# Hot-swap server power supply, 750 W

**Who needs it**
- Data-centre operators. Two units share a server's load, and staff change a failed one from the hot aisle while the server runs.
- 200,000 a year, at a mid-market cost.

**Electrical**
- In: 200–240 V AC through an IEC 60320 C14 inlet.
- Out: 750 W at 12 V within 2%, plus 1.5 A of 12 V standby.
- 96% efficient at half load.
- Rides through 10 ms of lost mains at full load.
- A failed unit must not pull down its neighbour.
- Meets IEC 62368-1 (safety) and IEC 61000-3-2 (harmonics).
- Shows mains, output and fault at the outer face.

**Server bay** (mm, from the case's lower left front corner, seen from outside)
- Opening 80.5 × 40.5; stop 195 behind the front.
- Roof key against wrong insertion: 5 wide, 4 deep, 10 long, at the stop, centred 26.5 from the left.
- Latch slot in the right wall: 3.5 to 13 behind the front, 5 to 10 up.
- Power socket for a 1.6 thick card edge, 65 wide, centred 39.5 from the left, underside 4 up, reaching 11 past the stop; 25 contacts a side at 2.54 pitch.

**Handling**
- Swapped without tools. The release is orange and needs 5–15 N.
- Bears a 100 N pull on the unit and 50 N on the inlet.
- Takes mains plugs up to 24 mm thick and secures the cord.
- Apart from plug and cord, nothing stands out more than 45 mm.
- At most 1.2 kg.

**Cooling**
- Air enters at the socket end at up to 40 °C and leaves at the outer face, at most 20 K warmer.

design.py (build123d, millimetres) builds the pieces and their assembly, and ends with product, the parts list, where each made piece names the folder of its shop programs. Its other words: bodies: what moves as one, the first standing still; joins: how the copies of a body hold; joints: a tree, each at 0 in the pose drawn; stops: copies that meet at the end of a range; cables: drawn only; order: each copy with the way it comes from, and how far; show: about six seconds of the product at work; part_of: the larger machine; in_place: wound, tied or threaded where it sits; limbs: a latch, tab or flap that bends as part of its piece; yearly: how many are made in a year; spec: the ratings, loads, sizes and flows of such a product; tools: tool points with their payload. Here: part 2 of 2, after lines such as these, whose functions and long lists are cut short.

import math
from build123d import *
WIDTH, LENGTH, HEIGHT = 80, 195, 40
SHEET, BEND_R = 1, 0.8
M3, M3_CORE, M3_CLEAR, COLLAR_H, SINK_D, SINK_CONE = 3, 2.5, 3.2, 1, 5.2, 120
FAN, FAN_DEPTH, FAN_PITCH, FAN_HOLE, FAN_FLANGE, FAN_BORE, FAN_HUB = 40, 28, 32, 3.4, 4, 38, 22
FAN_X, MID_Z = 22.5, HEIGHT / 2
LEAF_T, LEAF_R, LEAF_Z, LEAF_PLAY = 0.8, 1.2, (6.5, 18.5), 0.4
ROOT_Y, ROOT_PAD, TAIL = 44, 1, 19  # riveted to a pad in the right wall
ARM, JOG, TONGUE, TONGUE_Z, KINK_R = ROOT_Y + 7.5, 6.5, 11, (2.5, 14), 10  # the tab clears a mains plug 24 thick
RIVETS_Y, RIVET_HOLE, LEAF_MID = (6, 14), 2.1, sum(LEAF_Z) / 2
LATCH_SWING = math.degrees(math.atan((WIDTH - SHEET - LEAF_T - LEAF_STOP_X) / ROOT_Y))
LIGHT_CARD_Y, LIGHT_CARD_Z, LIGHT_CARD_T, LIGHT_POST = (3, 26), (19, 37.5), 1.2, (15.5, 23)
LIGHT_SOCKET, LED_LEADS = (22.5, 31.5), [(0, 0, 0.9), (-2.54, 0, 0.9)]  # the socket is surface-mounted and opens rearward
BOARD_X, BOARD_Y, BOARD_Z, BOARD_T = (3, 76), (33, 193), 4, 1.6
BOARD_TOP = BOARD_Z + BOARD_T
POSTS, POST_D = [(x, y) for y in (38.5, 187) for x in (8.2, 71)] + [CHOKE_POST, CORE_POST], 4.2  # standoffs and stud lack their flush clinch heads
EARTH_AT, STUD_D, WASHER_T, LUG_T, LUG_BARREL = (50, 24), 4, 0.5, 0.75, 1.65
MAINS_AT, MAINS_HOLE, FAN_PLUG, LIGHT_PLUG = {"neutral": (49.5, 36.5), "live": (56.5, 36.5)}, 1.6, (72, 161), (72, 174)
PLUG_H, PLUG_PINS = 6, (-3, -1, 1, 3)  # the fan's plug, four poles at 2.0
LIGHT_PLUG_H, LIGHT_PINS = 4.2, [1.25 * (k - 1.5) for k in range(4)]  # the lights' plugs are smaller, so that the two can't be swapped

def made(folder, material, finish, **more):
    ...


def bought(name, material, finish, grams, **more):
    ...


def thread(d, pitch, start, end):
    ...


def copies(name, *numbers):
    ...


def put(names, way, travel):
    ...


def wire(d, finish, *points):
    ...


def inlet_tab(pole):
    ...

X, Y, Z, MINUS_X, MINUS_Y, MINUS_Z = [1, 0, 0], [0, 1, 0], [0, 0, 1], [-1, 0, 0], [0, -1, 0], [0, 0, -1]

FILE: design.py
FAN_NAME = "axial fan 40 x 40 x 28, 12 V 9 W 23 CFM 480 Pa, ball bearings, four wires"
ON_MAIN = ["Bridge rectifier-1", "Boost diode-1", *copies("MOSFET", 1, 2, 3), "PFC choke-1", "Bulk capacitor-1", "Transformer-1", "Output choke-1", "Busbar-1", "Card header-1", *copies("Solder pin", 1, 2, 3, 4)]
LEDS = [*copies("Green LED", 1, 2), "Amber LED-1"]

FLOOR_POSTS = range(1, len(POSTS) + 1)

product = {
    "name": "750 W hot-swap server power supply",
    "yearly": 200000,
    "part_of": "rack server",
    "pieces": {
        "Base": made("base", "galvanised steel DX51D", "zinc steel"),
        "Cover": made("cover", "galvanised steel DX51D", "zinc steel"),
        "Latch leaf": made("latch_leaf", "stainless steel 420", "stainless steel"),
        "Release tab": made("release_tab", "PC-ABS V0", "#d4432a plastic"),
        "Handle": made("handle", "cold-heading steel C10C", "black paint"),
        "Liner": made("liner", "PC V0", "black plastic", flexible=True),
        "Cover liner": made("cover_liner", "PC V0", "black plastic", flexible=True),
        "Rating label": made("rating_label", "PET", "white plastic"),
        "Hub label": made("hub_label", "PET", "#2b2d2e plastic"),
        "PFC heat sink": made("pfc_sink", "aluminium 6063-T6", "aluminium"),
        "LLC heat sink": made("llc_sink", "aluminium 6063-T6", "aluminium"),
        "Busbar": made("busbar", "copper", "tin"),
        "Main board": made("main_board", "FR4", "green plastic"),
        "Control card": made("control_card", "FR4", "green plastic"),
        "Light card": made("light_card", "FR4", "green plastic"),
        "Fan frame": bought(FAN_NAME, "pbt, glass-filled", "black plastic", 32),
        "Fan rotor": bought(FAN_NAME, "pbt, glass-filled", "black plastic", 18),
        "Mains inlet": bought("IEC appliance inlet C14, 10 A 250 V, snap-in, 1 mm panel", "PA6-GF30 V0", "black plastic", 11),
        "Cord strap": bought("hook-and-loop cable tie 10 x 150", "fabric", "black fabric", 1.5),
        "Bridge rectifier": bought("bridge rectifier GBU8K, 800 V 8 A, loss 6 W", "epoxy", "black plastic", 4),
        "Boost diode": bought("SiC diode C3D06060F, 600 V 6 A, TO-220F, loss 3 W", "epoxy", "black plastic", 2),

        "MOSFET": bought("MOSFET 600 V 99 mOhm, fast recovery, TO-220F, loss 3 W", "epoxy", "black plastic", 2),
        "PFC choke": bought("PFC choke 600 uH 6 A, 27 mm powder toroid on a base, loss 4 W", "copper", "copper", 55),
        "Bulk capacitor": bought("electrolytic capacitor 390 uF 450 V 105 C, 25 x 45, terminals formed for lying flat", "aluminium", "#20242c plastic", 42),
        "Transformer": bought("LLC transformer PQI35/23, 16:1:1, 100 uH, litz and foil, reinforced insulation, loss 7 W", "ferrite", "#3a3a3c plastic", 110),
        "Output choke": bought("choke 60 nH 80 A, one turn of tinned bar in a gapped ferrite, loss 0.3 W", "copper", "tin", 12),
        "Silicone bed": bought("RTV silicone staking compound, V0", "silicone", "white rubber", 0.6),
        "Silicone bead": bought("RTV silicone staking compound, V0", "silicone", "white rubber", 0.06),
        "Card header": bought("pin header 1 x 16, 2.54 mm, right angle", "PBT-GF30 V0", "black plastic", 1.1),
        "Green LED": bought("LED 3 mm green, 2 V 5 mA, legs bent", "epoxy", "#2f6b55 plastic", 0.1),
        "Amber LED": bought("LED 3 mm amber, 2 V 5 mA, legs bent", "epoxy", "#a89a3c plastic", 0.1),
        "Solder pin": bought("knurled solder pin 1.5 x 6.6, 1.65 over the knurl", "brass", "tin", 0.1),
        "Standoff": {"bought": "STANDOFF M3x4"},
        "Earth stud": {"bought": "STUD M4x8"},
        "Toothed washer": bought("toothed lock washer DIN 6797 A 4.3", "zinc steel", "zinc steel", 0.1),
        "Spring washer": bought("curved spring washer DIN 137 A 3", "spring steel", "zinc steel", 0.06),
        "Earth lug": bought("crimp ring terminal M4, 0.5-1.5 mm2", "copper, tinned", "tin", 0.6),
        "Earth nut": {"bought": "ISO4032 M4"},
        "Rivet": bought("semi-tubular rivet 2 x 3, oval head, steel", "zinc steel", "zinc steel", 0.08, set=True),
        "Case screw": bought("thin-head 120 degree countersunk screw M3 x 3, cross recess, thread lock", "zinc steel", "zinc steel", 0.2, threads=thread(M3, 0.5, -0.7, -3)),
        "Fan screw": bought("thread-forming pan head screw 4 x 10, cross recess", "steel", "chrome", 1.2, threads=thread(4, -1.4, 0, -10)),
        "Handle screw": bought("pan head screw M3 x 35, cross recess, thread lock", "zinc steel", "zinc steel", 1.8, threads=thread(M3, 0.5, -10, -35)),
        "Board screw": {"bought": "ISO7045 M3x5"},
        "Sink screw": {"bought": "ISO7045 M3x8"},
    },
    "bodies": {"case": ["Base-1"], "rotor": ["Fan rotor-1"]},
    "joins": [
        *[[name, "Base-1", "press"] for name in [*copies("Standoff", *FLOOR_POSTS, 7), "Earth stud-1"]],  # self-clinched: the sheet flows into a groove
        *[[name, "Latch leaf-1", "stake"] for name in copies("Rivet", 1, 2)],
        ["Release tab-1", "Latch leaf-1", "overmould"], ["Mains inlet-1", "Base-1", "snap"],
        ["Cord strap-1", "Handle-1", "tie"],  # no knot: its hooks close on its own loops
        *[[name, "PFC heat sink-1", "press"] for name in copies("Solder pin", 1, 2)],
        *[[name, "LLC heat sink-1", "press"] for name in copies("Solder pin", 3, 4)],
        *[[name, "Main board-1", "solder"] for name in ON_MAIN], ["Card header-1", "Control card-1", "solder"],
        *[[name, "Light card-1", "solder"] for name in LEDS],
        ["Silicone bed-1", "Main board-1", "glue"], ["Silicone bed-1", "Bulk capacitor-1", "glue"],
        *[[name, held, "glue"] for name in copies("Silicone bead", 1, 2) for held in ("Main board-1", "PFC choke-1")],
        ["Silicone bead-3", "Main board-1", "glue"], ["Silicone bead-3", "Control card-1", "glue"],
        ["Cover liner-1", "Cover-1", "glue"], ["Rating label-1", "Cover-1", "glue"], ["Hub label-1", "Base-1", "glue"],  # self-adhesive films
    ],
    "joints": [{"name": "fan", "type": "hinge", "on": "case", "moves": "rotor", "at": [FAN_X, SHEET, MID_Z], "axis": Y}],
    # The leaf is preloaded against the wall and bows along its whole arm, at 8 to 10 N on the tab; here it turns about its kink
    "limbs": [{"name": "latch", "of": "Latch leaf-1", "box": [[-2 * JOG, -ARM - TONGUE - 1, 0], [JOG, 0, HEIGHT]], "at": [WIDTH - SHEET - ROOT_PAD - LEAF_T / 2, ROOT_Y, LEAF_MID], "axis": MINUS_Z,
               "range": [0, round(LATCH_SWING, 1)], "with": ["Release tab-1"]}],
    "stops": [{"joint": "latch", "at": at, "between": ["latch", "Base-1"]} for at in (0, round(LATCH_SWING, 1))],
    # Live, neutral, earth, fan and lights. They are connected before the cover goes on, to the inlet by insulated flag receptacles.
    # Plugs, receptacles, ties and the sleeves over the fan's and lights' wires are left out
    "cables": [
        wire(2.2, "brown plastic", (inlet_tab("live"), MINUS_X), ((MAINS_AT["live"][0] - 2, 30, 13), Y), ((*MAINS_AT["live"], BOARD_TOP), MINUS_Z)),
        wire(2.2, "blue plastic", (inlet_tab("neutral"), MINUS_X), ((*MAINS_AT["neutral"], 16), MINUS_Z), ((*MAINS_AT["neutral"], BOARD_TOP), MINUS_Z)),
        wire(2.2, "#7fae2a plastic", (inlet_tab("earth"), Y), ((66, 30, 17), X), ((70, EARTH_AT[1] + 2, 8), MINUS_Z), ((EARTH_AT[0] + 11, EARTH_AT[1], SHEET + WASHER_T + LUG_BARREL), MINUS_X)),
        *[wire(1, f"{colour} plastic", ((FAN_X + 8 - k / 2, SHEET + FAN_DEPTH, HEIGHT - 2), Y), ((48, 38 + k / 2, 36.5), X), ((65 - k / 2, 55, 36.5), Y), ((67 - k / 2, 140, 36), Y),
               ((FAN_PLUG[0], FAN_PLUG[1] + k, BOARD_TOP + PLUG_H), MINUS_Z)) for k, colour in zip(PLUG_PINS, ("black", "red", "yellow", "blue"))],
        *[wire(0.9, "grey plastic", ((WIDTH - BOARD_Z - LIGHT_CARD_T - LIGHT_PLUG_H / 2, LIGHT_CARD_Y[1] - 1, LIGHT_SOCKET[1] + k), Y), ((73 + k, 55, 34), Y), ((73 + k, 150, 34), Y),
               ((LIGHT_PLUG[0], LIGHT_PLUG[1] + k, BOARD_TOP + LIGHT_PLUG_H), MINUS_Z)) for k in LIGHT_PINS],
    ],
    "order": [
        {"put": ["Base-1"]},
        put([*copies("Standoff", *FLOOR_POSTS), "Earth stud-1"], MINUS_Z, 10), put("Standoff-7", X, 6),
        put("Toothed washer-1", Z, 45), put("Earth lug-1", Z, 45), put("Earth nut-1", Z, 45),
        {"group": "lights", "steps": [{"put": ["Light card-1"]}, put(LEDS, MINUS_X, 8)]},
        {"put": ["@lights"], "path": [[0, 4, 0], [-4, 0, 0], [0, 0, 25]]}, put("Spring washer-7", MINUS_X, 8), put("Board screw-7", MINUS_X, 80),
        {"put": ["Fan frame-1", "Fan rotor-1"], "path": [[0.8, 0, 1.5], [0, 0, 45]]}, put(copies("Fan screw", 1, 2), MINUS_Y, 12),
        put("Handle-1", MINUS_Y, 10), put(copies("Spring washer", 13, 14), Y, 5), put(copies("Handle screw", 1, 2), Y, 37),
        put("Mains inlet-1", MINUS_Y, 26),
        {"put": ["Latch leaf-1", "Release tab-1"], "path": [[-3.15, 0, 0], [0.3, -14, 0], [1.5, 0, 0], [0, -55, 0]]},  # one piece since the mould
        put(copies("Rivet", 1, 2), X, 5), put("Liner-1", Z, 42),
        # A film of thermal paste lies behind each part on a sink and is not drawn
        {"group": "PFC stage", "steps": [{"put": ["PFC heat sink-1"]}, put(copies("Solder pin", 1, 2), MINUS_Z, 6),
                                         put(["Bridge rectifier-1", "MOSFET-1", "Boost diode-1"], MINUS_X, 12),
                                         put(copies("Spring washer", 8, 9, 10), MINUS_X, 12), put(copies("Sink screw", 1, 2, 3), MINUS_X, 12)]},
        {"group": "LLC stage", "steps": [{"put": ["LLC heat sink-1"]}, put(copies("Solder pin", 3, 4), MINUS_Z, 6),
                                         put(copies("MOSFET", 2, 3), MINUS_X, 12), put(copies("Spring washer", 11, 12), MINUS_X, 12), put(copies("Sink screw", 4, 5), MINUS_X, 12)]},
        {"group": "control", "steps": [{"put": ["Control card-1"]}, put("Card header-1", X, 6)]},
        {"group": "power", "steps": [{"put": ["Main board-1"]}, put("@PFC stage", Z, 35), put("@LLC stage", Z, 35), put("@control", Z, 35),
                                     put(["PFC choke-1", "Bulk capacitor-1", "Transformer-1", "Output choke-1", "Busbar-1"], Z, 35),
                                     {"put": ["Silicone bed-1", *copies("Silicone bead", 1, 2, 3)], "in_place": "poured"}]},
        {"put": ["@power"], "path": [[0.5, 0, 1], [0, 0, 42]]}, put(copies("Spring washer", *FLOOR_POSTS), Z, 42), put(copies("Board screw", *FLOOR_POSTS), Z, 42),
        {"group": "lid", "steps": [{"put": ["Cover-1"]}, put("Cover liner-1", MINUS_Z, 42)]},
        put("@lid", Z, 42), put(copies("Case screw", 1, 2, 3), MINUS_X, 5), put(copies("Case screw", 4, 5, 6), X, 5),
        put("Rating label-1", Z, 5), put("Hub label-1", MINUS_Y, 5), {"put": ["Cord strap-1"], "in_place": "wound"},
    ],
    "show": [{"light": True, "seconds": 0.5}, {"move": {"fan": 1800}, "seconds": 3, "steady": True}, {"light": False, "seconds": 0.5},
             {"move": {"latch": round(LATCH_SWING, 1)}, "seconds": 1}, {"move": {"latch": 0}, "seconds": 1}],
    "spec": {
        "volts": 230, "watts": 750,
        "mates": [["Mains inlet-1", "C14"], ["Fan frame-1", "fan 40"], ["Base-1", "fan 40 seat"]],
        "swap": {"pull": MINUS_Y, "grip": "Handle-1", "release": "latch", "tools": False},
        "air": {"in": Y, "watts": 50, "rise": 15},
        "amps": {"Output choke-1": 62.5, "Busbar-1": 62.5},  # the board's return planes beside the busbar carry a share of this
        "loads": [{"on": "Handle-1", "newtons": 100, "way": MINUS_Y}, {"on": "Mains inlet-1", "newtons": 50, "way": MINUS_Y}],
    },
}
